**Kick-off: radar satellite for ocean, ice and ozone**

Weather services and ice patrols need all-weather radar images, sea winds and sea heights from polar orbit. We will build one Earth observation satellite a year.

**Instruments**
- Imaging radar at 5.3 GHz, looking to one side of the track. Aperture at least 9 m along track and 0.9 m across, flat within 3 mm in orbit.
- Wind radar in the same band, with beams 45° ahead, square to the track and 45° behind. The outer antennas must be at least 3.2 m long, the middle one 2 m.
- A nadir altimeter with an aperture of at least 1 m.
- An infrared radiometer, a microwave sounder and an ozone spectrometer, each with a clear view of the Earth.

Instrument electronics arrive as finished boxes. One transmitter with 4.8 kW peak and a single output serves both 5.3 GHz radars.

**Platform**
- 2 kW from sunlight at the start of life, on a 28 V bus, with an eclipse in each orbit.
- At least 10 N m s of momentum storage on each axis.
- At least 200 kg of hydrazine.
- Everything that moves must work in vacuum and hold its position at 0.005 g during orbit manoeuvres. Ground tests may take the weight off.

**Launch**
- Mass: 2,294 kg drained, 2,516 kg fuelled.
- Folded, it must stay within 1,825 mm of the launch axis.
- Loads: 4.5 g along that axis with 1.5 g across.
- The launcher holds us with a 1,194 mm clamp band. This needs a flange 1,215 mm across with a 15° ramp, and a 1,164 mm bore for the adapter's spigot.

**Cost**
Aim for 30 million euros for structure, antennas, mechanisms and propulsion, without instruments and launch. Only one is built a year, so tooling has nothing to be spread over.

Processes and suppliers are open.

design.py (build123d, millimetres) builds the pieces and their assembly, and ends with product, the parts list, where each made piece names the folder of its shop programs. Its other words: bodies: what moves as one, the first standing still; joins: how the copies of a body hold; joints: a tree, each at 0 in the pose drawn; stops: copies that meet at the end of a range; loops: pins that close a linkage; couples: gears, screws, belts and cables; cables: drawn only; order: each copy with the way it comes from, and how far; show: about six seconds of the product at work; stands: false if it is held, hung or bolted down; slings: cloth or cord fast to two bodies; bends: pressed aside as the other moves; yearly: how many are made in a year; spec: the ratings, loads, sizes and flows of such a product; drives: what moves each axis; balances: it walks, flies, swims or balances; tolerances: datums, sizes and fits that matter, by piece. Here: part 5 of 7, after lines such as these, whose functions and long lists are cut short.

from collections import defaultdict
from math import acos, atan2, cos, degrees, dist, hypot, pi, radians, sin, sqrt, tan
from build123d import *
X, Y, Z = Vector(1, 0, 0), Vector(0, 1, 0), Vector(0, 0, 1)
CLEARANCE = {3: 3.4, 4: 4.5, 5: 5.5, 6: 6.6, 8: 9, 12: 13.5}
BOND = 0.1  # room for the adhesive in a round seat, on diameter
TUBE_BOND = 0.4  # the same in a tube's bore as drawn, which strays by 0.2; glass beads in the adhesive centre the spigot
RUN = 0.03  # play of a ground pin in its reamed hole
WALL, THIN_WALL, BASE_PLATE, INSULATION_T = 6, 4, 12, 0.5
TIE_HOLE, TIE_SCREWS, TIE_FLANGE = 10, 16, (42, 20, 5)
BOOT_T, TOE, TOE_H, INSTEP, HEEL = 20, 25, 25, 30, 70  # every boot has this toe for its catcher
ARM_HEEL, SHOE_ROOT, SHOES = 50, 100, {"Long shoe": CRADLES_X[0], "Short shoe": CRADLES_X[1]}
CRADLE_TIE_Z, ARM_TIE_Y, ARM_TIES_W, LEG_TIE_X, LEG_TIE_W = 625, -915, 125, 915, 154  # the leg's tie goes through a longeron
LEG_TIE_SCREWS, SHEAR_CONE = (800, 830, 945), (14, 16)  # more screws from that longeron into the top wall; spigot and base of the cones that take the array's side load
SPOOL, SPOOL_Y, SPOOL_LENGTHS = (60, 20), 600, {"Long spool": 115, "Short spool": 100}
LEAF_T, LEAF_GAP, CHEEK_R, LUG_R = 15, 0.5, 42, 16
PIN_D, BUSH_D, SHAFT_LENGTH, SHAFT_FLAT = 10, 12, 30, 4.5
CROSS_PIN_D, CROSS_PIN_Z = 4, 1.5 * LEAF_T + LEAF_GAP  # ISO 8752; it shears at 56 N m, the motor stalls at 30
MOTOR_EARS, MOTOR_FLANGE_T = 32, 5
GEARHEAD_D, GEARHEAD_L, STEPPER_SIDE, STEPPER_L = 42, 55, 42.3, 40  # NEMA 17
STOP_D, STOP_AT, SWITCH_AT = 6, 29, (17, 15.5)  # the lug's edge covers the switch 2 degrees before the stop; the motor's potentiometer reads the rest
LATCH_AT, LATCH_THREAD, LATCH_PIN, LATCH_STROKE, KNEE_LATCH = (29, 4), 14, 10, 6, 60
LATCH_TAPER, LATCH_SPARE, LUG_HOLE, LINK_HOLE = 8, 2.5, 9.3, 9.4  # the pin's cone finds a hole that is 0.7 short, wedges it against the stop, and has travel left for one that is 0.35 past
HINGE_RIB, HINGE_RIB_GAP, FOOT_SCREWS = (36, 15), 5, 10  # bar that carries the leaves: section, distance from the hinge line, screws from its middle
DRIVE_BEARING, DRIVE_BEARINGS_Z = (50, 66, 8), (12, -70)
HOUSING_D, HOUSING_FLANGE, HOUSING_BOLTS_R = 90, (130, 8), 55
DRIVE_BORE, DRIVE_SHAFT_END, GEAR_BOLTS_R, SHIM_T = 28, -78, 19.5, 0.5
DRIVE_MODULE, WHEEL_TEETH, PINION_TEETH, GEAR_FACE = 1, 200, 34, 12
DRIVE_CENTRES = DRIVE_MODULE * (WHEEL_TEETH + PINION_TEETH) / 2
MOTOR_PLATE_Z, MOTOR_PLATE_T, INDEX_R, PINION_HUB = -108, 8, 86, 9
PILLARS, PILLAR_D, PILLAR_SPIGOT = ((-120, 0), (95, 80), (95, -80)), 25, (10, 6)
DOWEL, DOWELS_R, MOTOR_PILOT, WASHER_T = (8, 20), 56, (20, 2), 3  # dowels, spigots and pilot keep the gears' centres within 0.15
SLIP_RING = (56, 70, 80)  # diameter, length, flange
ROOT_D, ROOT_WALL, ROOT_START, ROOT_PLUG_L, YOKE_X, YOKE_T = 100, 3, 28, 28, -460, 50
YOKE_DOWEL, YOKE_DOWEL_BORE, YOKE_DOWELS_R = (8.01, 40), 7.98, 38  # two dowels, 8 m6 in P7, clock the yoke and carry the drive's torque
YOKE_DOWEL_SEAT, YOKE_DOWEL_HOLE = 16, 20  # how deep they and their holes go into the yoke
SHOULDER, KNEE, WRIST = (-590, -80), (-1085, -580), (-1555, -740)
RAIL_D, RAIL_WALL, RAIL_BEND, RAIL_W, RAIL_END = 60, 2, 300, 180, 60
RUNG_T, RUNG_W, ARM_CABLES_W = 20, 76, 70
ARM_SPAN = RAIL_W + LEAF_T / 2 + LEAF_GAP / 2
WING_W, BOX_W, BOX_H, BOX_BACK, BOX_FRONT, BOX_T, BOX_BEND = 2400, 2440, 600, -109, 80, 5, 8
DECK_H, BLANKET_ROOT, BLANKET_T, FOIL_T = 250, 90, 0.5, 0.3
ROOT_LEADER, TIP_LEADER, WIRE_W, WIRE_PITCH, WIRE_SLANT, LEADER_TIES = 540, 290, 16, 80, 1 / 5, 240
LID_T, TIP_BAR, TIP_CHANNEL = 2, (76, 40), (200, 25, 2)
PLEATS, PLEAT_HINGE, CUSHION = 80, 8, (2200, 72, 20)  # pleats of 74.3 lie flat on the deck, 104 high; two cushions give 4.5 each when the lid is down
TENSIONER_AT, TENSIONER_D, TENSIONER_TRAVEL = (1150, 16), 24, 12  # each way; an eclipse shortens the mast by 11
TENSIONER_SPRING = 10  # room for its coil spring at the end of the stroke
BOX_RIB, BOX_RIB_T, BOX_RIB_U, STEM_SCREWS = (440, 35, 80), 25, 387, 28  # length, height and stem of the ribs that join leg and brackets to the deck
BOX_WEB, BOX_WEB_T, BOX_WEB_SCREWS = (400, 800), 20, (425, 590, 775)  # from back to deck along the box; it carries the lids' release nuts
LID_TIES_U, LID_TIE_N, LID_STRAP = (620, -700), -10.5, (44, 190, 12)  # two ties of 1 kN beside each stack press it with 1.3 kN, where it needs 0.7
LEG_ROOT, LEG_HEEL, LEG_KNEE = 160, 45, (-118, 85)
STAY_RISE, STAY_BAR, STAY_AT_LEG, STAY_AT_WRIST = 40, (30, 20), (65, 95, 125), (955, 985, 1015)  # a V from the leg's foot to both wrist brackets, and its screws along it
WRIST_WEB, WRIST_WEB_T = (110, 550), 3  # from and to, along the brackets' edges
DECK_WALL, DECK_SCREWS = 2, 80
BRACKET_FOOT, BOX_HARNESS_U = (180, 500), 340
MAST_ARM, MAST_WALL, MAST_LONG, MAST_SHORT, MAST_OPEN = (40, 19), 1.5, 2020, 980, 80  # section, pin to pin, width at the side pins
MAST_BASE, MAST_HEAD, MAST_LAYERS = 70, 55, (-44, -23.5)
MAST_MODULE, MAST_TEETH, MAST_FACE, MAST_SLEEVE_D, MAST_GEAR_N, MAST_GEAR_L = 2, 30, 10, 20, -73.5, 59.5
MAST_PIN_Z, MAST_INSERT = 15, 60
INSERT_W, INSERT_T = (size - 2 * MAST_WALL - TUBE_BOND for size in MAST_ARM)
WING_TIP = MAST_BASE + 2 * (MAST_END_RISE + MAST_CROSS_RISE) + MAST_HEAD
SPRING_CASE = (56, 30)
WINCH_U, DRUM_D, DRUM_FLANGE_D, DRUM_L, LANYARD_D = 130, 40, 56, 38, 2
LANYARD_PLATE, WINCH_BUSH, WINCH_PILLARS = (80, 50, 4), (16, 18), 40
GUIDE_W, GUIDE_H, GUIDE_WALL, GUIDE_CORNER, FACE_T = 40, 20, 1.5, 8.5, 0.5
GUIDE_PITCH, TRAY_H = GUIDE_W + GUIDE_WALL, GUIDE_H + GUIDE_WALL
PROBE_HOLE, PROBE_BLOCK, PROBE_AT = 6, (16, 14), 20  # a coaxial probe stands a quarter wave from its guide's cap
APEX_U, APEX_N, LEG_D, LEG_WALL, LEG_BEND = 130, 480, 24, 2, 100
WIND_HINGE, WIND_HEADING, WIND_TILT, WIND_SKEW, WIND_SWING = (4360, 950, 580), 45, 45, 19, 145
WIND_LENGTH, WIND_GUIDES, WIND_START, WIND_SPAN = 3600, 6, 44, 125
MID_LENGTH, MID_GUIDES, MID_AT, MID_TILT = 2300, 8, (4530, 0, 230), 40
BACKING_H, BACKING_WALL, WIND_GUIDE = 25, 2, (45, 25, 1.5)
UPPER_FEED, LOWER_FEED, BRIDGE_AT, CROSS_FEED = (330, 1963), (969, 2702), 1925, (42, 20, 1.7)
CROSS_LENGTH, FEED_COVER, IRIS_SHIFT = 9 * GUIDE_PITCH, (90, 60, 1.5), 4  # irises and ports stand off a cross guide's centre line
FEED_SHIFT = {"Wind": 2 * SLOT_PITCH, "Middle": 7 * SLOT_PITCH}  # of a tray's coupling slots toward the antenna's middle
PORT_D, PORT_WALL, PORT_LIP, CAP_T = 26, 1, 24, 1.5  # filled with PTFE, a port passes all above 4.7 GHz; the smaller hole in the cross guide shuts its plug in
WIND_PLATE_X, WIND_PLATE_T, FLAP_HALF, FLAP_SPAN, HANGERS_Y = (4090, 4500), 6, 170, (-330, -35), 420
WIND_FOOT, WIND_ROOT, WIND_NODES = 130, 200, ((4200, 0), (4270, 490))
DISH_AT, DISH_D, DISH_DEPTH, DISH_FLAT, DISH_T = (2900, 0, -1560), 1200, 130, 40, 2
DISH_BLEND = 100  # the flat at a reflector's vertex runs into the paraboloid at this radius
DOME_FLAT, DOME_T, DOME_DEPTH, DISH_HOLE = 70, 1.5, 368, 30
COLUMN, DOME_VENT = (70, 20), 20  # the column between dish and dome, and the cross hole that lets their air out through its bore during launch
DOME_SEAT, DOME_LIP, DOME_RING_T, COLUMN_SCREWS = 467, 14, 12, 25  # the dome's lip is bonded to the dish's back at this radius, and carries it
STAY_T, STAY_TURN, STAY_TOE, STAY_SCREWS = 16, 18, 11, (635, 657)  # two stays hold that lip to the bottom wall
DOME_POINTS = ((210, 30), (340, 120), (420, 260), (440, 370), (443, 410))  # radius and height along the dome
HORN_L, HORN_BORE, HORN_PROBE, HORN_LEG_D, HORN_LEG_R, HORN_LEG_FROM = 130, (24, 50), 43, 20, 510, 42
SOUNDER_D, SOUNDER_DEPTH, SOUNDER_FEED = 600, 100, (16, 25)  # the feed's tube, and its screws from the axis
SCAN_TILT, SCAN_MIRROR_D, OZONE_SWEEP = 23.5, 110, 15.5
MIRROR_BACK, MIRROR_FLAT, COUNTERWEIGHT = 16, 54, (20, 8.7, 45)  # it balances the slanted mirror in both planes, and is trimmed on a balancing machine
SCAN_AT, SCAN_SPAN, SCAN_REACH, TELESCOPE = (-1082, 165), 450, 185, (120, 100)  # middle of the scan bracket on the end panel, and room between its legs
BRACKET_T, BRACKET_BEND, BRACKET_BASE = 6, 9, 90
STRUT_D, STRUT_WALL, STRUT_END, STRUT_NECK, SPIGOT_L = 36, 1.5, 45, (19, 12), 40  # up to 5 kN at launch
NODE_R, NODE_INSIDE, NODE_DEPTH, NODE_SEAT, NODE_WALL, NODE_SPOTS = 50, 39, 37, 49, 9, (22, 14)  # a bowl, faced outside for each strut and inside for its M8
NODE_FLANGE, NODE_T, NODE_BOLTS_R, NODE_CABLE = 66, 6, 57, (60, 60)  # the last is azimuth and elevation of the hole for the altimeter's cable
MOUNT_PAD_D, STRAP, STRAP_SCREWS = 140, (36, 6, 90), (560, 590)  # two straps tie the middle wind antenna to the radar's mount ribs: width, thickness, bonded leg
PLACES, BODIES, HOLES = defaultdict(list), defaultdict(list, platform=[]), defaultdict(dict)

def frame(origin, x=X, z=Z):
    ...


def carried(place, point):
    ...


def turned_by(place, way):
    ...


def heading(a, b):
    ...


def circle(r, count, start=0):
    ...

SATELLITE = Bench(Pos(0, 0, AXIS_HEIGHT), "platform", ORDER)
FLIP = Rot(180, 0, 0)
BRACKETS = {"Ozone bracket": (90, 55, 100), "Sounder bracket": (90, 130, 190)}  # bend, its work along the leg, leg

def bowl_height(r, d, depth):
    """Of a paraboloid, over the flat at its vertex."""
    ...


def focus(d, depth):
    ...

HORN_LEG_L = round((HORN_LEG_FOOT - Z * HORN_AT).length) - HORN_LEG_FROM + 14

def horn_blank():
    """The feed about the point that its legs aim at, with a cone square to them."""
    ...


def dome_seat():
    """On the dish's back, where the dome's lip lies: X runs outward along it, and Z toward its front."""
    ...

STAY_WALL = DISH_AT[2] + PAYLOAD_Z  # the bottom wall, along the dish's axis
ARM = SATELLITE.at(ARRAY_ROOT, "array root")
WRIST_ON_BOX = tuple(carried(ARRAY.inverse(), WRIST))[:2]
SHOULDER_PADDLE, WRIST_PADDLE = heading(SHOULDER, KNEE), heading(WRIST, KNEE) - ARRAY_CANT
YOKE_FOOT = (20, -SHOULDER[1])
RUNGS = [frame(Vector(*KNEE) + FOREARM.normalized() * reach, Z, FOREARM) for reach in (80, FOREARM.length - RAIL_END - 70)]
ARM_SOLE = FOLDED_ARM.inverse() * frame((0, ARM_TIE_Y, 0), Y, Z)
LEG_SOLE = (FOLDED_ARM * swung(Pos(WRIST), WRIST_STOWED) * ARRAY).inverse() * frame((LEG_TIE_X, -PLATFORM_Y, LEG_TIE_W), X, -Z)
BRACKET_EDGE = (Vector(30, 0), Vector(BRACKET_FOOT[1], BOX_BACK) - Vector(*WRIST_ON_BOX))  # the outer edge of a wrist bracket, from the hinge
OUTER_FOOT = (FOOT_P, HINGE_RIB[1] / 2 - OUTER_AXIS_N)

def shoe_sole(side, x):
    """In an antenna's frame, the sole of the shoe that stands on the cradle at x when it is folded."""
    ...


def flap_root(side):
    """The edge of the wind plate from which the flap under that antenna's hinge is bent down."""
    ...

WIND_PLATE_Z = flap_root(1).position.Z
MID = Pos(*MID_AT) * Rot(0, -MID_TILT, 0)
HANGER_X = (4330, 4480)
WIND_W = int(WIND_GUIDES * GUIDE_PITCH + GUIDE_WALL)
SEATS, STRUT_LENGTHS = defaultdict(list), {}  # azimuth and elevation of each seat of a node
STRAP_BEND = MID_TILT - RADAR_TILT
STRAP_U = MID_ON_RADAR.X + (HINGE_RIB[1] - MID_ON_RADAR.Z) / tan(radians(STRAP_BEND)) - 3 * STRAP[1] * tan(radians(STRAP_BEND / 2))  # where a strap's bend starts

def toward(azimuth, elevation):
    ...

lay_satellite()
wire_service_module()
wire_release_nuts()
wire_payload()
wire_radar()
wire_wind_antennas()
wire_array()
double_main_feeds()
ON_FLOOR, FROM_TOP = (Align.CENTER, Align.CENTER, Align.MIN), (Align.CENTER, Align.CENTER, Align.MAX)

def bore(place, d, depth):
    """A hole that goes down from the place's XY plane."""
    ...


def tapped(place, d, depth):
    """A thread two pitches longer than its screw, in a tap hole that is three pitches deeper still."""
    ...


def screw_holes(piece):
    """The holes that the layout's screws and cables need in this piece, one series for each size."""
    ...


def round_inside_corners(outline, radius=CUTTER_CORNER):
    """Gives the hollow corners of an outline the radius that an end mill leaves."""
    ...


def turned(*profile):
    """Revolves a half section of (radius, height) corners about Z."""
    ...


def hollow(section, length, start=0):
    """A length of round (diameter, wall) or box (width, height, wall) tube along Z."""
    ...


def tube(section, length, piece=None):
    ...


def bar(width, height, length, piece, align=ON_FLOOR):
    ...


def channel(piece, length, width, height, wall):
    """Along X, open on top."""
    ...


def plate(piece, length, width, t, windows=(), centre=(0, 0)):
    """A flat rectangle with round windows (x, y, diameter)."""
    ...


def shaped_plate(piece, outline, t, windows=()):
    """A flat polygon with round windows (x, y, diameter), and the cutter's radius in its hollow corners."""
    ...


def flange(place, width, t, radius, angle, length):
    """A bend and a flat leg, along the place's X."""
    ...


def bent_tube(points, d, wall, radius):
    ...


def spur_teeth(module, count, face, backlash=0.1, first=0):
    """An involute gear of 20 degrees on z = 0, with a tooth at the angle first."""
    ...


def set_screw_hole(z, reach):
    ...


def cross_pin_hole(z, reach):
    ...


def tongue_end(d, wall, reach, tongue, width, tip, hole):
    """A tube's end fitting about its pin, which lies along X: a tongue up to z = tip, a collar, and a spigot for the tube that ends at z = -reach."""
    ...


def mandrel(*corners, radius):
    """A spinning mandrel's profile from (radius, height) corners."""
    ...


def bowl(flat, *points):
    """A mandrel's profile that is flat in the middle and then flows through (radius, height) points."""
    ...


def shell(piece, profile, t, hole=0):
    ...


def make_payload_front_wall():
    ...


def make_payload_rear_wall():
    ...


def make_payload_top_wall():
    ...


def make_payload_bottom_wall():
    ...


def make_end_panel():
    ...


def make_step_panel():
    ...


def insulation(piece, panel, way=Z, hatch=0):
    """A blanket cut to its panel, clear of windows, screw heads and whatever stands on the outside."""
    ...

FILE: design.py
def make_payload_top_wall_insulation():
    return insulation("Payload top wall", make_payload_top_wall())


def make_payload_bottom_wall_insulation():
    return insulation("Payload bottom wall", make_payload_bottom_wall())


def make_payload_front_wall_insulation():
    return insulation("Payload front wall", make_payload_front_wall())


def make_payload_rear_wall_insulation():
    return insulation("Payload rear wall", make_payload_rear_wall())


def make_end_panel_insulation():
    return insulation("End panel", make_end_panel())


def make_step_panel_insulation():
    return insulation("Step panel", make_step_panel())


# ---------------------------------------------------------------- Hold-downs


def tie_flange(width=TIE_FLANGE[1]):
    with BuildSketch() as outline:
        RectangleRounded(TIE_FLANGE[0], width, 4)
        with GridLocations(2 * TIE_SCREWS, 0, 2, 1):
            Circle(CLEARANCE[4] / 2, mode=Mode.SUBTRACT)
    extrude(outline.sketch, TIE_FLANGE[2])


def make_release_nut():
    with BuildPart() as part:
        tie_flange()
        turned((0, 0), (10, 0), (10, 36), (6, 38), (6, 50), (0, 50))
        bore(FLIP, 8, 20)
    return part.part


def make_bolt_catcher():
    with BuildPart() as part:
        tie_flange()
        turned((0, 0), (10, 0), (10, 73), (8, 75), (0, 75))
        bore(FLIP, 8, 20)
    return part.part


def make_tie_reel():
    with BuildPart() as part:
        tie_flange()
        with Locations((0, 0, 24)):
            Cylinder(22, 18, rotation=(0, 90, 0))
        bore(FLIP, 8, 20)
    return part.part


def make_lid_reel():
    with BuildPart() as part:
        tie_flange(16)
        with Locations((0, 0, 14)):
            Cylinder(11, 14, rotation=(90, 0, 0))
        bore(FLIP, 8, 12)
    return part.part


def boot(piece, top, heel=HEEL, windows=(), cup=False):
    """Its outline runs from the heel over the toe and up the instep to the given corners. A cup in its sole sits on a shear cone."""
    with BuildPart() as part:
        add(shaped_plate(piece, [(-heel, 0), (TOE, 0), (TOE, TOE_H), (-INSTEP, TOE_H), *top], BOOT_T, windows))
        if cup:
            with Locations(frame((0, 0, BOOT_T / 2), X, Y)):
                Cone(SHEAR_CONE[1] / 2, 0, SHEAR_CONE[1] / 2, align=ON_FLOOR, mode=Mode.SUBTRACT)
    return part.part


def make_shear_cone():
    (spigot, base), inside = ((d - BOND) / 2 for d in SHEAR_CONE), CLEARANCE[8] / 2
    with BuildPart() as part:
        turned((inside, 0.5 - WALL), (spigot - 0.5, 0.5 - WALL), (spigot, 1 - WALL), (spigot, 0), (base - 0.3, 0), (base - 0.3, 0.3), (base - 3, 3), (inside, 3))
    return part.part


def make_arm_foot():
    seat = ARM_SOLE.inverse() * RUNGS[-1]
    low, high = sorted((carried(seat, (0, way * (RUNG_W - 26) / 2)) for way in (-1, 1)), key=lambda corner: corner.Y)
    return boot("Arm foot", [tuple(corner)[:2] for corner in (high - turned_by(seat, Z) * 32, high, low)], ARM_HEEL, cup=True)


def make_launch_leg():
    height, (back, knee) = BOX_BACK - LEG_SOLE.position.Y, LEG_KNEE
    width = lambda y: LEG_ROOT - (LEG_ROOT + INSTEP + back) * (height - y) / (height - knee)
    windows = [(-INSTEP - width(y) / 2, y, round(width(y)) - 36) for y in (165, 245, 340, 445, 565)]
    return boot("Launch leg", [(-INSTEP, height), (-INSTEP - LEG_ROOT, height), LEG_KNEE], LEG_HEEL, windows, cup=True)


def make_launch_stay():
    """X runs from the leg's tie toward the brackets, Y along the wings. Its two bars bear up to 5 kN, and buckle at 17."""
    (width, t), leg, span = STAY_BAR, LEG_TIE_W - BOOT_T / 2, ARM_SPAN + LEAF_GAP / 2
    tip, clear, fork, end = STAY_AT_LEG[0] - 15, STAY_AT_LEG[2] + 50, STAY_AT_WRIST[0] - 25, STAY_AT_WRIST[2] + 15
    prong = [(fork, span - width), (end, span - width), (end, span), (fork, span)]
    with BuildPart() as part:
        with BuildSketch() as outline:
            Polygon((tip, leg - width), *((s, -w) for s, w in prong[::-1]), *prong, (clear, leg), (tip, leg), align=None)
            round_inside_corners(outline)
            with BuildSketch(mode=Mode.SUBTRACT) as window:
                Polygon((clear, leg - width - 5), (fork - width, 1.4 * width - span), (fork - width, span - width - 2), align=None)
                fillet(window.vertices(), 12)
        extrude(amount=t)
        screw_holes("Launch stay")
    return part.part


def make_wrist_web():
    return plate("Wrist web", WRIST_WEB[1] - WRIST_WEB[0], 2 * (ARM_SPAN + LEAF_T) + LEAF_GAP, WRIST_WEB_T, centre=(sum(WRIST_WEB) / 2, 0))


def make_lid_strap():
    """It spreads a tie's pull across the lid, from the box's back wall to the far edge of the stack."""
    return plate("Lid strap", *LID_STRAP)


def shoe(piece):
    sole = shoe_sole(1, SHOES[piece])
    return boot(piece, [(x, -carried(sole, (x, 0)).Z / turned_by(sole, Y).Z) for x in (-INSTEP, -SHOE_ROOT)])


def make_long_shoe():
    return shoe("Long shoe")


def make_short_shoe():
    return shoe("Short shoe")


def make_long_spool():
    return bar(*SPOOL, SPOOL_LENGTHS["Long spool"], "Long spool")


def make_short_spool():
    return bar(*SPOOL, SPOOL_LENGTHS["Short spool"], "Short spool")


# ---------------------------------------------------------------- Instruments


def bracket(piece):
    angle, _, length = BRACKETS[piece]
    with BuildPart() as part:
        Box(BRACKET_BASE, BRACKET_BASE, BRACKET_T, align=(Align.MAX, Align.CENTER, Align.MIN))
        flange(Location(), BRACKET_BASE, BRACKET_T, BRACKET_BEND, angle, length)
        screw_holes(piece)
    return part.part


def make_scan_bracket():
    """A U for mirror and telescope, which stands out past the panel's edge on a wing."""
    flat, half = SCAN_SPAN / 2 - BRACKET_BEND, BRACKET_BASE / 2
    with BuildPart() as part:
        with BuildSketch():
            Polygon((-flat, -half), (flat, -half), (flat, half), (flat - 20, half), (160, 220), (100, 220), (-175, 100), (20 - flat, half), (-flat, half), align=None)
        extrude(amount=BRACKET_T)
        for turn in (0, 180):
            flange(Rot(0, 0, turn) * Pos(flat, 0), BRACKET_BASE, BRACKET_T, BRACKET_BEND, 90, SCAN_REACH + half)
        screw_holes("Scan bracket")
    return part.part


def make_ozone_bracket():
    return bracket("Ozone bracket")


def make_sounder_bracket():
    return bracket("Sounder bracket")


SCAN_MIRROR_BLANK = ((0, 0), (13, 0), (13, MIRROR_BACK), (SCAN_MIRROR_D / 2, MIRROR_BACK), (SCAN_MIRROR_D / 2, 52), (0, 52))
SCAN_MIRROR_Z = 39

def make_scan_mirror():
    with BuildPart() as part:
        turned(*SCAN_MIRROR_BLANK)
        split(bisect_by=Plane(Pos(0, 0, SCAN_MIRROR_Z) * Rot(SCAN_TILT / 2, 0, 0)), keep=Keep.BOTTOM)
        split(bisect_by=Plane.XZ.offset(MIRROR_FLAT), keep=Keep.BOTTOM)
        bore(FLIP, PIN_D, 24)
        set_screw_hole(8, 13)
        screw_holes("Scan mirror")
    return part.part


def make_counterweight():
    """X runs up from the mirror's back. Above the mirror's face it leans out, clear of the beam."""
    width, t, height = COUNTERWEIGHT
    lean = (height - 12) * tan(radians(SCAN_TILT))
    return shaped_plate("Counterweight", [(0, 0), (12, 0), (height, lean), (height, lean + t), (12, t), (0, t)], width)


OZONE_MIRROR_BLANK = ((0, 0), (13, 0), (13, 16), (25, 20), (25, 70), (0, 70))


def make_ozone_mirror():
    with BuildPart() as part:
        turned(*OZONE_MIRROR_BLANK)
        with Locations((0, 0, 34)):
            Box(30, 60, 40, align=(Align.MIN, Align.CENTER, Align.MIN), mode=Mode.SUBTRACT)
        bore(FLIP, PIN_D, 24)
        set_screw_hole(8, 13)
    return part.part


def baffle_profile():
    return mandrel((0, 0), (SCAN_MIRROR_D / 2 + 5, 0), (SCAN_MIRROR_D / 2 + 65, 170), radius=10)


def make_scan_baffle():
    return shell("Scan baffle", baffle_profile(), 1, 80)


def paraboloid(d, depth):
    radii = (DISH_BLEND + (d / 2 - DISH_BLEND) * k / 6 for k in range(7))
    return bowl(DISH_FLAT, *((r, bowl_height(r, d, depth)) for r in radii))


def dish_profile():
    return paraboloid(DISH_D, DISH_DEPTH)


def sounder_profile():
    return paraboloid(SOUNDER_D, SOUNDER_DEPTH)


def dome_profile():
    """Its side runs on to the dish, and turns out into a lip that lies on it."""
    side, seat = bowl(DOME_FLAT, *DOME_POINTS), Plane(Pos(0, 0, DOME_DEPTH) * dome_seat())
    corner = seat.intersect(Axis(side @ 1, side % 1))
    lip = mandrel(*((point.X, point.Z) for point in (side @ 1, corner, seat.origin + seat.x_dir * DOME_LIP)), radius=8)
    return Wire([*side.edges(), *lip.edges()])


def make_dish():
    return shell("Dish", dish_profile(), DISH_T, DISH_HOLE)


def make_sounder_reflector():
    return shell("Sounder reflector", sounder_profile(), DISH_T, SOUNDER_FEED[0] + 1)


def make_sounder_feed():
    """A guide from behind the vertex, whose splash plate at the focus lights the reflector."""
    r, rim, f = SOUNDER_FEED[0] / 2, SOUNDER_FEED[1] + 8, round(focus(SOUNDER_D, SOUNDER_DEPTH))
    with BuildPart() as part:
        turned((0, -25), (r, -25), (r, 0), (rim, 0), (rim, 4), (r, 4), (r, f - 15), (18, f), (18, f + 3), (0, f + 3))
        screw_holes("Sounder feed")
    return part.part


def make_dish_dome():
    return shell("Dish dome", dome_profile(), DOME_T, DISH_HOLE)


def make_dish_column():
    return tube(COLUMN, DOME_DEPTH - DISH_T - DOME_RING_T, "Dish column")


def make_dome_ring():
    return tube((2 * NODE_FLANGE, NODE_FLANGE - DISH_HOLE / 2), DOME_RING_T, "Dome ring")


def make_dish_stay():
    """In a plane through the dish's axis: a bar square to the dish, with a toe on the wall."""
    up, end = turned_by(dome_seat(), Z), STAY_SCREWS[1] + 11
    inner, outer = (carried(dome_seat(), (way * STAY_T / 2, 0, -DOME_T)) for way in (-1, 1))
    heel, instep = (corner + up * (z - corner.Z) / up.Z for corner, z in ((inner, STAY_WALL), (outer, STAY_WALL + STAY_TOE)))
    return shaped_plate("Dish stay", [(end, STAY_WALL), (end, STAY_WALL + STAY_TOE)] + [(corner.X, corner.Z) for corner in (instep, outer, inner, heel)], STAY_T)


def make_horn():
    with BuildPart() as part:
        turned(*horn_blank())
        screw_holes("Horn")
    return part.part


def make_horn_leg():
    return tube((HORN_LEG_D, 1.5), HORN_LEG_L)


def probe(wall, reach):
    """A block with a coaxial socket along X; its insulator goes through the wall, and its pin on into the guide."""
    size, height = PROBE_BLOCK
    with BuildPart() as part:
        Box(size, size, height, align=ON_FLOOR)
        with Locations(frame((0, 0, height / 2), Y, X)):
            Cylinder(4, size / 2 + 10, align=ON_FLOOR)
        Cylinder((PROBE_HOLE - BOND) / 2, wall, align=FROM_TOP)
        Cylinder(0.65, wall + reach, align=FROM_TOP)
    return part.part


def make_horn_probe():
    return probe(round(horn_blank()[1][0] - HORN_BORE[0] / 2), 5)


def make_guide_probe():
    return probe(GUIDE_WALL, 6.5)


# ---------------------------------------------------------------- Truss


def truss_node(node, rim=NODE_FLANGE):
    """A bowl about the point where its struts meet. One that stands free has only a rim for the jaws."""
    with BuildPart() as part:
        with BuildSketch(Plane.XZ) as section:
            Circle(NODE_R)
            Rectangle(NODE_R, NODE_R, align=Align.MIN, mode=Mode.INTERSECT)
            Rectangle(rim, NODE_T, align=Align.MIN)
            with BuildSketch(mode=Mode.SUBTRACT):
                Circle(NODE_INSIDE)
                Rectangle(NODE_R, NODE_DEPTH, align=Align.MIN, mode=Mode.INTERSECT)
        revolve(section.sketch, Axis.Z)
        screw_holes(node)
        for seat in SEATS[node]:
            bore(toward(*seat) * Pos(0, 0, NODE_SEAT) * FLIP, NODE_SPOTS[0], 10)
            bore(toward(*seat) * Pos(0, 0, NODE_SEAT - NODE_WALL), NODE_SPOTS[1], 10)
    return part.part


def make_top_node():
    return truss_node("Top node")


def make_centre_node():
    return truss_node("Centre node")


def make_plate_node():
    return truss_node("Plate node")


def make_under_node():
    return truss_node("Under node")


def make_dish_node():
    return truss_node("Dish node")


def make_step_node():
    return truss_node("Step node")


def make_step_fore_node():
    return truss_node("Step fore node")


def make_step_aft_node():
    return truss_node("Step aft node")


def make_corner_fore_node():
    return truss_node("Corner fore node")


def make_corner_aft_node():
    return truss_node("Corner aft node")


def make_side_fore_node():
    return truss_node("Side fore node")


def make_side_aft_node():
    return truss_node("Side aft node")


def make_upper_fore_node():
    return truss_node("Upper fore node", NODE_R + 1)


def make_upper_aft_node():
    return truss_node("Upper aft node", NODE_R + 1)


def make_low_fore_node():
    return truss_node("Low fore node")


def make_low_aft_node():
    return truss_node("Low aft node")


def make_high_fore_node():
    return truss_node("High fore node")


def make_high_aft_node():
    return truss_node("High aft node")


def make_plate_fore_node():
    return truss_node("Plate fore node")


def make_plate_aft_node():
    return truss_node("Plate aft node")


def strut(name):
    return tube((STRUT_D, STRUT_WALL), STRUT_LENGTHS[name])


def make_corner_strut():
    return strut("Corner strut")


def make_top_strut():
    return strut("Top strut")


def make_side_strut():
    return strut("Side strut")


def make_tie_strut():
    return strut("Tie strut")


def make_low_strut():
    return strut("Low strut")


def make_diagonal_strut():
    return strut("Diagonal strut")


def make_hanging_strut():
    return strut("Hanging strut")


def make_high_strut():
    return strut("High strut")


def make_plate_strut():
    return strut("Plate strut")


def make_plate_diagonal():
    return strut("Plate diagonal")


def make_under_strut():
    return strut("Under strut")


def make_dish_post():
    return strut("Dish post")


def make_dish_strut():
    return strut("Dish strut")


def strut_end_blank():
    (neck, length), spigot, top = STRUT_NECK, STRUT_D / 2 - STRUT_WALL - TUBE_BOND / 2, STRUT_END + SPIGOT_L
    return [(0, 0), (neck / 2, 0), (neck / 2, length), (STRUT_D / 2, STRUT_END - 4), (STRUT_D / 2, STRUT_END), (spigot, STRUT_END), (spigot, top - 1), (spigot - 1, top), (12.5, top), (12.5, STRUT_END), (0, STRUT_END)]


def make_strut_end():
    with BuildPart() as part:
        turned(*strut_end_blank())
        screw_holes("Strut end")
    return part.part


# ---------------------------------------------------------------- Wind antennas


def make_wind_plate():
    width, (back, front) = FLAP_SPAN[1] - FLAP_SPAN[0], WIND_PLATE_X
    root = lambda side: Pos(0, 0, -WIND_PLATE_Z) * flap_root(side)
    (x0, y0, _), (x1, y1, _) = sorted(tuple(carried(root(1), (0, way * width / 2, 0))) for way in (-1, 1))
    with BuildPart() as part:
        with BuildSketch():
            Polygon((back, 0), (front, 0), (front, y1 - (front - x1)), (x1, y1), (x0, y0), (back + 60, y0 - 130), (back, y0 - 400), align=None)
            with Locations(((back + front) / 2, 260)):
                Circle(100, mode=Mode.SUBTRACT)
            mirror(about=Plane.XZ)
        extrude(amount=WIND_PLATE_T)
        for side in (-1, 1):
            flange(root(side), width, WIND_PLATE_T, 2 * WIND_PLATE_T, -WIND_TILT, 2 * FLAP_HALF)
        screw_holes("Wind plate")
    return part.part


def make_hanger():
    feet = [carried(MID, (u, 0, 0)) for u in (-120, 120)]
    with BuildPart() as part:
        with BuildSketch():
            Polygon(*((foot.X, foot.Z) for foot in feet), (HANGER_X[1], WIND_PLATE_Z), (HANGER_X[0], WIND_PLATE_Z), align=None)
            for share, d in ((0.3, 110), (0.65, 90)):
                with Locations((MID_AT[0] + (sum(HANGER_X) / 2 - MID_AT[0]) * share, MID_AT[2] + (WIND_PLATE_Z - MID_AT[2]) * share)):
                    Circle(d / 2, mode=Mode.SUBTRACT)
        extrude(amount=LEAF_T)
        screw_holes("Hanger")
    return part.part


def make_antenna_strap():
    width, t, leg = STRAP
    with BuildPart() as part:
        Box(round(STRAP_U) - STRAP_SCREWS[0] + 12, width, t, align=(Align.MAX, Align.CENTER, Align.MIN))
        flange(Location(), width, t, 2 * t, STRAP_BEND, leg)
        screw_holes("Antenna strap")
    return part.part


def backing(piece, length, guides):
    return tube((int(guides * GUIDE_PITCH + GUIDE_WALL), BACKING_H, BACKING_WALL), length, piece)


def make_middle_backing():
    return backing("Middle backing", MID_LENGTH, MID_GUIDES)


def make_wind_backing():
    return backing("Wind backing", WIND_LENGTH, WIND_GUIDES)


def make_middle_tray():
    return guide_tray(MID_LENGTH / 2, MID_GUIDES, slots=tilted_slots(MID_GUIDES, FEED_SHIFT["Middle"]))


def make_wind_tray():
    return guide_tray(WIND_LENGTH / 2, WIND_GUIDES, slots=tilted_slots(WIND_GUIDES, FEED_SHIFT["Wind"]))


def make_middle_face():
    return slotted_face(MID_LENGTH / 2, MID_GUIDES, 2)


def make_wind_face():
    return slotted_face(WIND_LENGTH / 2, WIND_GUIDES, 2)


def make_upper_feed():
    return tube(WIND_GUIDE, UPPER_FEED[1] - UPPER_FEED[0], "Upper feed")


def make_lower_feed():
    return tube(WIND_GUIDE, LOWER_FEED[1] - LOWER_FEED[0], "Lower feed")


def make_cross_feed():
    return tube(CROSS_FEED, CROSS_LENGTH, "Cross feed")


def make_bridge_feed():
    return tube(CROSS_FEED, CROSS_LENGTH, "Bridge feed")


def make_feed_cap():
    return plate("Feed cap", *WIND_GUIDE[:2], CAP_T)


def make_cross_cap():
    return plate("Cross cap", *CROSS_FEED[:2], CAP_T)


def make_middle_coupler():
    return tube(CROSS_FEED, CROSS_LENGTH, "Middle coupler")


def make_feed_cover():
    return channel(None, WIND_W, *FEED_COVER)


def make_port_liner():
    return tube((PORT_D + 2 * PORT_WALL, PORT_WALL), BACKING_H)


def make_port_plug():
    return pillar(None, PORT_D - 0.3, BACKING_H)


def hinge_plate(piece, start, end, half):
    return plate(piece, end - start, 2 * half, HINGE_RIB[1], centre=((start + end) / 2, 0))


def make_wind_foot():
    return hinge_plate("Wind foot", -WIND_FOOT, -HINGE_RIB_GAP, WIND_SPAN + LEAF_GAP / 2)


def make_wind_root():
    return hinge_plate("Wind root", HINGE_RIB_GAP, WIND_ROOT, WIND_SPAN - LEAF_GAP / 2 - LEAF_T)


# ---------------------------------------------------------------- Deployment hinges


def cheek(piece, arm, paddle, sense, windows=(), latched=False, overrun=0):
    """A disc that carries bush, motor, stop and switch, on an arm of the given outline."""
    with BuildPart() as part:
        with BuildSketch() as outline:
            Circle(CHEEK_R)
            Polygon(*arm, align=None)
            round_inside_corners(outline)
            for x, y, d in windows:
                with Locations((x, y)):
                    Circle(d / 2, mode=Mode.SUBTRACT)
        extrude(amount=LEAF_T)
        for x, y, d in ((0, 0, BUSH_D), (0, MOTOR_EARS, 5), (0, -MOTOR_EARS, 5), (SWITCH_AT[0], -sense * SWITCH_AT[1], 8), (STOP_AT, -sense * (LUG_R + STOP_D / 2 + overrun), STOP_D)):
            bore(Rot(0, 0, paddle) * Pos(x, y, LEAF_T), d, LEAF_T)
        if latched:
            bore(Rot(0, 0, paddle) * Pos(*LATCH_AT, LEAF_T), LATCH_THREAD, LEAF_T)
        for place, d, depth, threaded in HOLES[piece].values():
            if hypot(place.position.X, place.position.Y) > CHEEK_R:
                (tapped if threaded else bore)(place, d, depth)
    return part.part


def rib_cheek(piece, foot, sense, **more):
    end = foot[1] + (HINGE_RIB[1] / 2 - 0.5) * (1 if foot[1] > 0 else -1)
    near, far = -HINGE_RIB_GAP, -HINGE_RIB_GAP - HINGE_RIB[0]
    arm = [(far, 0), (near, 0), (near, end), (far, end)]
    return cheek(piece, arm if end > 0 else arm[::-1], heading((0, 0), foot), sense, **more)


def rib_lug(piece, foot, latched=False):
    paddle, reach = heading((0, 0), foot), hypot(*foot)
    with BuildPart() as part:
        with BuildSketch():
            with Locations(Rot(0, 0, paddle) * Pos(reach / 2 + 10, 0)):
                SlotCenterToCenter(reach + 20, 2 * LUG_R)
            with Locations((foot[0], foot[1] + (HINGE_RIB[1] / 2 + 19.5) * (1 if foot[1] > 0 else -1))):
                Rectangle(3 * HINGE_RIB[0], 40, mode=Mode.SUBTRACT)  # ends just above the panel
        extrude(amount=LEAF_T)
        bore(Pos(0, 0, LEAF_T), PIN_D, LEAF_T)
        with Locations(Rot(0, 0, paddle)):
            cross_pin_hole(LEAF_T / 2, LUG_R)
            if latched:
                bore(Pos(*LATCH_AT, LEAF_T), LUG_HOLE, LEAF_T)
        screw_holes(piece)
    return part.part


def make_hinge_cheek():
    return rib_cheek("Hinge cheek", OUTER_FOOT, 1, latched=True)


def make_hinge_lug():
    return rib_lug("Hinge lug", OUTER_FOOT, latched=True)


def hinge_pin_blank():
    r = (PIN_D - RUN) / 2
    return [(0, -4), (8.5, -4), (9, -3.5), (9, 0), (r, 0), (r, SHAFT_LENGTH - 0.8), (r - 0.8, SHAFT_LENGTH), (0, SHAFT_LENGTH)]


def make_hinge_pin():
    with BuildPart() as part:
        turned(*hinge_pin_blank())
        cross_pin_hole(CROSS_PIN_Z, PIN_D)
    return part.part


def wrapped_bush(d, outside, length):
    with BuildPart() as part:
        hollow((outside, (outside - d) / 2 - 0.02), length)
        chamfer(part.edges().filter_by(GeomType.CIRCLE), 0.3)
    return part.part


def make_hinge_bush():
    return wrapped_bush(PIN_D, BUSH_D, LEAF_T)


def make_latch():
    r = LATCH_THREAD / 2
    with BuildPart() as part:
        turned((0, -20), (r, -20), (r, -4), (r + 2, -4), (r + 2, 0), (r, 0), (r, LEAF_T - 0.5), (0, LEAF_T - 0.5))
        bore(Pos(0, 0, LEAF_T), LATCH_PIN + RUN, LEAF_T + 10 + LATCH_STROKE)
        bore(Location(), 3.1, 20)
    return part.part


def make_latch_pin():
    r, tip, cone, knob = (LATCH_PIN - RUN) / 2, LEAF_T - 0.5 + LATCH_STROKE, LEAF_T + LEAF_GAP - LATCH_SPARE, -20 - LATCH_SPARE
    with BuildPart() as part:
        turned((0, -30), (7, -30), (7, knob), (1.5, knob), (1.5, -10), (r, -10), (r, cone), (r - (tip - cone) * tan(radians(LATCH_TAPER)), tip), (0, tip))
        split(bisect_by=Plane((r, 0, LEAF_T - LATCH_SPARE), z_dir=(1, 0, 1)), keep=Keep.BOTTOM)
    return part.part


def bush(length):
    """Bonded into a reamed hole; it runs on a shoulder screw with molybdenum disulphide."""
    r = BUSH_D / 2 - BOND / 4
    with BuildPart() as part:
        turned((PIN_D / 2, 0), (r - 0.3, 0), (r, 0.3), (r, length), (PIN_D / 2, length))
    return part.part


def make_pivot_bush():
    return bush(MAST_ARM[1])


def make_leg_bush():
    return bush(LEG_D)


def dowel(d, length):
    with BuildPart() as part:
        Cylinder(d / 2, length, align=ON_FLOOR)
        chamfer(part.edges().filter_by(GeomType.CIRCLE), 0.5)
    return part.part


def make_stop_dowel():
    return dowel(STOP_D, 2 * LEAF_T)


def make_end_switch():
    with BuildPart() as part:
        turned((0, 0), (3.5, 0), (4, -0.5), (4, -32), (3, -32), (3, -40), (0, -40))
    return part.part


def make_hinge_motor():
    """The gear motors are built to order for vacuum, with this two-ear flange and their shafts drilled or flatted as drawn."""
    with BuildPart() as part:
        with Locations((0, 0, -GEARHEAD_L)):
            Box(STEPPER_SIDE, STEPPER_SIDE, STEPPER_L, align=FROM_TOP)
        chamfer(part.edges().filter_by(Axis.Z), 4.5)
        Cylinder(GEARHEAD_D / 2, GEARHEAD_L, align=FROM_TOP)
        with BuildSketch():
            Circle(GEARHEAD_D / 2)
            SlotCenterToCenter(2 * MOTOR_EARS, 16, rotation=90)
            with Locations((0, MOTOR_EARS), (0, -MOTOR_EARS)):
                Circle(CLEARANCE[5] / 2, mode=Mode.SUBTRACT)
        extrude(amount=-MOTOR_FLANGE_T)
        with Locations((0, 0, -GEARHEAD_L - STEPPER_L)):
            Box(20, 10, 8, align=FROM_TOP)  # keyed socket
        bore(Pos(0, 0, 0), PIN_D + 0.1, 20.2)
    return part.part


def output_shaft(start, end, pin_z=None):
    """Drilled for a cross pin, or else flatted for a set screw."""
    with BuildPart() as part:
        r = (PIN_D - RUN) / 2
        turned((0, start), (r, start), (r, end - 0.5), (r - 0.5, end), (0, end))
        if pin_z:
            cross_pin_hole(pin_z, PIN_D)
        else:
            with Locations((-SHAFT_FLAT, 0, 9)):
                Box(2, PIN_D, end, align=(Align.MAX, Align.CENTER, Align.MIN), mode=Mode.SUBTRACT)
    return part.part


def make_hinge_motor_shaft():
    return output_shaft(-20, SHAFT_LENGTH, CROSS_PIN_Z)


def make_drive_motor_shaft():
    return output_shaft(-20, SHAFT_LENGTH, DRIVE_SHAFT_END - GEAR_FACE - PINION_HUB / 2 - MOTOR_PLATE_Z)


def make_mirror_motor_shaft():
    return output_shaft(-20, SHAFT_LENGTH)


# ---------------------------------------------------------------- Array drive


def make_drive_housing():
    seat, width, (top, bottom), r = DRIVE_BEARING[1] - 0.04, DRIVE_BEARING[2], DRIVE_BEARINGS_Z, HOUSING_D / 2  # seats N7
    with BuildPart() as part:
        turned((seat / 2 + 0.5, bottom), (r - 1, bottom), (r, bottom + 1), (r, 0), (HOUSING_FLANGE[0] / 2, 0), (HOUSING_FLANGE[0] / 2, HOUSING_FLANGE[1]), (r, HOUSING_FLANGE[1]),
               (r, top + width), (seat / 2 + 0.5, top + width), (seat / 2, top + width - 0.5), (seat / 2, top), (seat / 2 - 2, top), (seat / 2 - 2, bottom + width),
               (seat / 2, bottom + width), (seat / 2, bottom + 0.5))
        screw_holes("Drive housing")
    return part.part


def make_drive_dowel():
    return dowel(*DOWEL)


def make_drive_motor():
    with BuildPart() as part:
        add(make_hinge_motor())
        hollow((MOTOR_PILOT[0] - RUN, (MOTOR_PILOT[0] - RUN - PIN_D - 0.1) / 2), MOTOR_PILOT[1])
    return part.part


def make_drive_shaft():
    r, shoulder, spigot = DRIVE_BEARING[0] / 2, DRIVE_BEARINGS_Z[0] + DRIVE_BEARING[2], ROOT_D / 2 - ROOT_WALL - TUBE_BOND / 2
    end = DRIVE_SHAFT_END + SHIM_T
    with BuildPart() as part:  # the flange stands 1 mm off the housing, as a labyrinth seal
        turned((DRIVE_BORE / 2, end), (r - 1, end), (r, end + 1), (r, shoulder), (r + 2, shoulder), (r + 2, shoulder + 1), (ROOT_D / 2, shoulder + 1),
               (ROOT_D / 2, ROOT_START), (spigot, ROOT_START), (spigot, ROOT_START + SPIGOT_L - 1), (spigot - 1, ROOT_START + SPIGOT_L), (DRIVE_BORE / 2, ROOT_START + SPIGOT_L))
        screw_holes("Drive shaft")
    return part.part


def make_drive_shim():
    """Its thickness is chosen at assembly, to give the bearings their preload."""
    return tube((DRIVE_BEARING[0] - 1, (DRIVE_BEARING[0] - 1 - DRIVE_BORE) / 2), SHIM_T, "Drive shim")


def make_drive_wheel():
    r, rim, hub = DRIVE_BEARING[0] / 2 + 0.02, INDEX_R + 8, GEAR_FACE + DRIVE_BEARINGS_Z[1] - DRIVE_SHAFT_END
    with BuildPart() as part:
        with BuildPart(mode=Mode.PRIVATE) as web:
            turned((DRIVE_BORE / 2, 0), (rim, 0), (rim, GEAR_FACE), (r + 2, GEAR_FACE), (r + 2, hub), (r, hub), (r, GEAR_FACE), (DRIVE_BORE / 2, GEAR_FACE))  # the hub preloads the inner bearing
            for x, y, d in [(0, INDEX_R, 10), *((x, y, 25) for x, y in circle(60, 6))]:
                bore(Pos(x, y, GEAR_FACE), d, GEAR_FACE)
            screw_holes("Drive wheel")
        spur_teeth(DRIVE_MODULE, WHEEL_TEETH, GEAR_FACE)
        bore(Pos(0, 0, GEAR_FACE), 2 * rim, GEAR_FACE)
        add(web.part)
    return part.part


def make_drive_pinion():
    with BuildPart() as part:
        spur_teeth(DRIVE_MODULE, PINION_TEETH, GEAR_FACE, first=180 / PINION_TEETH)
        Cylinder(13, PINION_HUB, align=FROM_TOP)
        bore(Pos(0, 0, GEAR_FACE), PIN_D, GEAR_FACE + PINION_HUB)
        cross_pin_hole(-PINION_HUB / 2, 13)
    return part.part


def pillar(piece, d, length):
    with BuildPart() as part:
        Cylinder(d / 2, length, align=ON_FLOOR)
        screw_holes(piece)
    return part.part


def drive_pillar_blank():
    length, r, depth = -BASE_PLATE - MOTOR_PLATE_Z - MOTOR_PLATE_T, (PILLAR_SPIGOT[0] - RUN) / 2, PILLAR_SPIGOT[1]
    end = [(0, -depth), (r - 0.5, -depth), (r, 0.5 - depth), (r, 0), (PILLAR_D / 2, 0)]
    return end + [(x, length - z) for x, z in end[::-1]]


def make_drive_pillar():
    with BuildPart() as part:
        turned(*drive_pillar_blank())
        screw_holes("Drive pillar")
    return part.part


def make_heavy_washer_m6():
    return tube((17, 5.3), WASHER_T)


def make_motor_plate():
    with BuildPart() as part:
        with BuildSketch() as outline:
            Polygon((-140, -20), (-20, -100), (150, -100), (150, 102), (-20, 102), (-140, 20), align=None)
            fillet(outline.vertices(), 15)
        extrude(amount=MOTOR_PLATE_T)
        for x, y, d in ((0, 0, DRIVE_BORE + 4), (DRIVE_CENTRES, 0, MOTOR_PILOT[0]), (0, INDEX_R, 8)):
            bore(Pos(x, y, MOTOR_PLATE_T), d, MOTOR_PLATE_T)
        screw_holes("Motor plate")
    return part.part


def make_slip_ring():
    d, length, flange_d = SLIP_RING
    with BuildPart() as part:
        turned((DRIVE_BORE / 2 + 0.05, 0), (flange_d / 2, 0), (flange_d / 2, 4), (d / 2, 4), (d / 2, length), (0, length), (0, length - 8), (DRIVE_BORE / 2 + 0.05, length - 8))
        screw_holes("Slip ring")
    return part.part


def make_slip_ring_rotor():
    r, end = (DRIVE_BORE - BOND) / 2, MOTOR_PLATE_Z - DRIVE_SHAFT_END
    with BuildPart() as part:
        turned((0, end), (r, end), (r, SLIP_RING[1] - 8.2), (0, SLIP_RING[1] - 8.2))
    return part.part


def bearing_ring(size, outer, land):
    small, large, width = size
    return tube((large, land) if outer else (small + 2 * land, land), width)


def make_drive_bearing_outer_ring():
    return bearing_ring(DRIVE_BEARING, True, 5.3)


def make_drive_bearing_inner_ring():
    return bearing_ring(DRIVE_BEARING, False, 2.6)


# ---------------------------------------------------------------- Array arm


def make_root_tube():
    return tube((ROOT_D, ROOT_WALL), -YOKE_X - 8 - ROOT_START)


def make_root_plug():
    spigot = ROOT_D / 2 - ROOT_WALL - TUBE_BOND / 2
    with BuildPart() as part:
        turned((12, 0), (ROOT_D / 2, 0), (ROOT_D / 2, 8), (spigot, 8), (spigot, ROOT_PLUG_L - 1), (spigot - 1, ROOT_PLUG_L), (12, ROOT_PLUG_L))
        screw_holes("Root plug")
    return part.part


def make_yoke():
    half, end = ARM_SPAN + LEAF_GAP / 2, YOKE_X - SHOULDER[0]
    with BuildPart() as part:
        with BuildSketch():
            Polygon((0, -ROOT_D / 2), (end - 40, -half), (end, -half), (end, half), (end - 40, half), (0, ROOT_D / 2), align=None)
            with BuildSketch(mode=Mode.SUBTRACT) as window:
                Polygon((30, -36), (end - 26, -half + 42), (end - 26, half - 42), (30, 36), align=None)
                fillet(window.vertices(), 11)
        extrude(amount=YOKE_T)
        bore(frame((0, 0, YOKE_T / 2), Y, -X), 24, 40)  # cable way
        screw_holes("Yoke")
        with Locations(*(frame((YOKE_DOWEL_HOLE, way * YOKE_DOWELS_R, YOKE_T / 2), Y, -X) for way in (-1, 1))):
            Cone(0, YOKE_DOWEL_BORE / 2 - 0.1, 0.3 * (YOKE_DOWEL_BORE - 0.2), align=FROM_TOP, mode=Mode.SUBTRACT)  # point of the drill before the reamer
    return part.part


def make_yoke_dowel():
    return dowel(*YOKE_DOWEL)


def make_shoulder_cheek():
    x, y = YOKE_FOOT
    return cheek("Shoulder cheek", [(x - 45, 0), (x + 20, 0), (x + 20, y + YOKE_T / 2), (x - 20, y + YOKE_T / 2)], SHOULDER_PADDLE, 1)


def rail_line():
    """Corners of an arm rail's centre line."""
    knee = Vector(*KNEE)
    first, last = (Vector(*end) + (knee - Vector(*end)).normalized() * RAIL_END for end in (SHOULDER, WRIST))
    return [first, knee, last]


def make_arm_rail():
    with BuildPart() as part:
        bent_tube(rail_line(), RAIL_D, RAIL_WALL, RAIL_BEND)
    return part.part


def make_arm_rung():
    with BuildPart() as part:
        with BuildSketch() as outline:
            Rectangle(2 * RAIL_W, RUNG_W - 26)
            with GridLocations(2 * RAIL_W, 0, 2, 1):
                Circle(RUNG_W / 2)
            round_inside_corners(outline)
            with GridLocations(2 * RAIL_W, 0, 2, 1):
                Circle((RAIL_D + TUBE_BOND) / 2, mode=Mode.SUBTRACT)
            with GridLocations(ARM_CABLES_W, 0, 3, 1):
                Circle(12, mode=Mode.SUBTRACT)  # cable ways
        extrude(amount=RUNG_T)
        screw_holes("Arm rung")
    return part.part


def make_rail_end():
    with BuildPart() as part:
        tongue_end(RAIL_D, RAIL_WALL, RAIL_END, LEAF_T, 2 * LUG_R, LUG_R, PIN_D)
        cross_pin_hole(0, LUG_R)
    return part.part

def make_wrist_bracket():
    heel, foot = BRACKET_FOOT[0] - WRIST_ON_BOX[0], BRACKET_EDGE[1].Y
    windows = [(-105, foot - 115, 100), (-85, foot - 235, 85), (-52, foot - 345, 55)]
    return cheek("Wrist bracket", [(-30, -10), *((corner.X, corner.Y) for corner in BRACKET_EDGE), (heel, foot)], WRIST_PADDLE, -1, windows)


# ---------------------------------------------------------------- Array box and wings


def make_array_box():
    flat = BOX_W / 2 - BOX_T - BOX_BEND
    with BuildPart() as part:
        Box(2 * flat, BOX_H, BOX_T, align=ON_FLOOR)
        for turn in (0, 180):
            flange(Rot(0, 0, turn) * Pos(flat, 0), BOX_H, BOX_T, BOX_BEND, 90, BOX_FRONT - BOX_BACK - BOX_T - BOX_BEND)
        screw_holes("Array box")
    return part.part


def make_array_deck():
    return tube((BOX_FRONT, DECK_H, DECK_WALL), BOX_W - 2 * BOX_T, "Array deck")


def deck_plug(piece, t, windows):
    with BuildPart() as part:
        with BuildSketch():
            RectangleRounded(*(size - 2 * DECK_WALL - TUBE_BOND for size in (BOX_FRONT, DECK_H)), 3)  # clear of the fillets in the deck's corners
            with Locations(*windows):
                Circle(25, mode=Mode.SUBTRACT)
        extrude(amount=t)
        screw_holes(piece)
    return part.part


def make_deck_end():
    return deck_plug("Deck end", LEAF_T, [(0, 0)])


def make_deck_rib():
    return deck_plug("Deck rib", BOX_RIB_T, circle(DECK_SCREWS, 2, 90))


def make_array_front():
    return plate("Array front", BOX_W, BOX_H, LID_T)


def make_box_rib():
    """Ties the box's back to its deck, under the folded mast"""
    length, height, stem = BOX_RIB
    half = [(length / 2, 0), (length / 2, height), (stem / 2, height), (stem / 2, -BOX_BACK - BOX_T)]
    return shaped_plate("Box rib", half + [(-w, n) for w, n in half[::-1]], BOX_RIB_T)


def make_box_web():
    (start, end), depth = BOX_WEB, -BOX_BACK - BOX_T
    return plate("Box web", end - start, depth, BOX_WEB_T, [(u, -depth / 2 - 8, 56) for u in (470, 540, 645, 720)], ((start + end) / 2, -depth / 2))


def make_cushion():
    return plate(None, *CUSHION)


def make_tip_plate():
    return channel("Tip plate", BOX_W, *TIP_CHANNEL)


def make_tip_bar():
    return tube((*TIP_BAR, 1.5), WING_W, "Tip bar")


def make_tensioner():
    r, depth, end = (TENSIONER_D - BOND) / 2, TIP_BAR[1], TIP_BAR[1] + TENSIONER_SPRING
    with BuildPart() as part:
        turned((0, -end - 2), (r + 2, -end - 2), (r + 2, -depth), (r, -depth), (r, 0), (4.02, 0), (4.02, -6), (7.05, -6), (7.05, 4 - end), (0, 4 - end))
    return part.part


def make_tensioner_rod():
    """Its shoulder, inside the spring, ends the stroke."""
    shoulder = -6 - TENSIONER_TRAVEL
    head = shoulder - TENSIONER_SPRING
    with BuildPart() as part:
        turned((0, head - 4), (7, head - 4), (7, head), (5.5, head), (5.5, shoulder), (4, shoulder), (4, TENSIONER_TRAVEL), (0, TENSIONER_TRAVEL))
        screw_holes("Tensioner rod")
    return part.part


def make_mast_head():
    with BuildPart() as part:
        with BuildSketch() as outline:
            Polygon((-60, 0), (-60, -MAST_HEAD - 18), (60, -MAST_HEAD - 18), (60, 0), align=None)
            fillet(outline.vertices().group_by(Axis.Y)[0], 15)
        extrude(amount=LEAF_T)
        screw_holes("Mast head")
    return part.part


def mast_arm(length, holes):
    with BuildPart() as part:
        hollow((*MAST_ARM[::-1], MAST_WALL), length + MAST_ARM[0], -MAST_ARM[0] / 2)
        for z, d in holes:
            bore(frame((MAST_ARM[1] / 2, 0, z), Y, X), d, MAST_ARM[1])
    return part.part


def make_mast_end_arm():
    return mast_arm(MAST_SHORT, ((0, MAST_SLEEVE_D), (MAST_SHORT, BUSH_D)))


def make_mast_cross_arm():
    return mast_arm(MAST_LONG, [(k * MAST_LONG / 2, BUSH_D) for k in range(3)])


def make_arm_insert():
    """Fills the end of an arm, so that the gear's sleeve is bonded over its whole width."""
    return plate("Arm insert", MAST_INSERT, INSERT_W, INSERT_T, [(0, 0, MAST_SLEEVE_D)], ((MAST_INSERT - MAST_ARM[0]) / 2, 0))


def make_mast_gear():
    sleeve = MAST_SLEEVE_D / 2 - BOND / 4
    with BuildPart() as part:
        spur_teeth(MAST_MODULE, MAST_TEETH, MAST_FACE, 0.15)
        turned((0, MAST_FACE), (13, MAST_FACE), (13, 20), (sleeve, 20), (sleeve, MAST_GEAR_L - 0.8), (sleeve - 0.8, MAST_GEAR_L), (0, MAST_GEAR_L))
        bore(Pos(0, 0, MAST_GEAR_L), PIN_D, MAST_GEAR_L)
        cross_pin_hole(MAST_PIN_Z, 13)
    return part.part


def make_spring_motor(piece):
    with BuildPart() as part:
        Cylinder(SPRING_CASE[0] / 2, SPRING_CASE[1], align=ON_FLOOR)
        chamfer(part.edges().group_by(Axis.Z)[-1], 2)
        bore(Pos(0, 0, SPRING_CASE[1]), PIN_D + 0.1, SPRING_CASE[1] - 4.8)
        screw_holes(piece)
    return part.part


def make_spring_motor_arbor():
    return output_shaft(5, SPRING_CASE[1] + 55, MAST_GEAR_N + MAST_PIN_Z - BOX_BACK - BOX_T)


def make_winch_drum():
    r, rim, journal, reach = DRUM_D / 2, DRUM_FLANGE_D / 2, (WINCH_BUSH[0] - RUN) / 2, BOX_T + 0.5
    end = [(PIN_D / 2, -reach), (journal - 0.5, -reach), (journal, 0.5 - reach), (journal, 0), (rim, 0), (rim, 2), (r, 2)]
    with BuildPart() as part:
        turned(*end, *((x, DRUM_L - z) for x, z in end[::-1]))
        cross_pin_hole(CROSS_PIN_Z - BOX_T - 1, r)
        bore(Pos(-r - 3, 0, DRUM_L), LANYARD_D + 0.5, 2)  # the lanyard's end goes through here, to a swaged stop
    return part.part


def make_winch_bush():
    return wrapped_bush(*WINCH_BUSH, BOX_T)


def make_winch_pillar():
    return pillar("Winch pillar", 12, DRUM_L + 2)


def make_winch_bridge():
    return plate("Winch bridge", 2 * WINCH_PILLARS + 20, 30, BOX_T, [(0, 0, WINCH_BUSH[1])])


def make_lanyard_plate():
    """Spreads the winch's pull over the tip plate, as far as the wall of the box on which that lands."""
    return plate("Lanyard plate", *LANYARD_PLATE, [(0, 0, 4)])


def make_lanyard_stop():
    return tube((8, 2.9), 8)


def make_thrust_washer():
    return tube((20, 4.9), 1.5)


WIRES_FROM, WIRES_TO = ROOT_LEADER + 110, WING_TIP - TIP_LEADER - 110
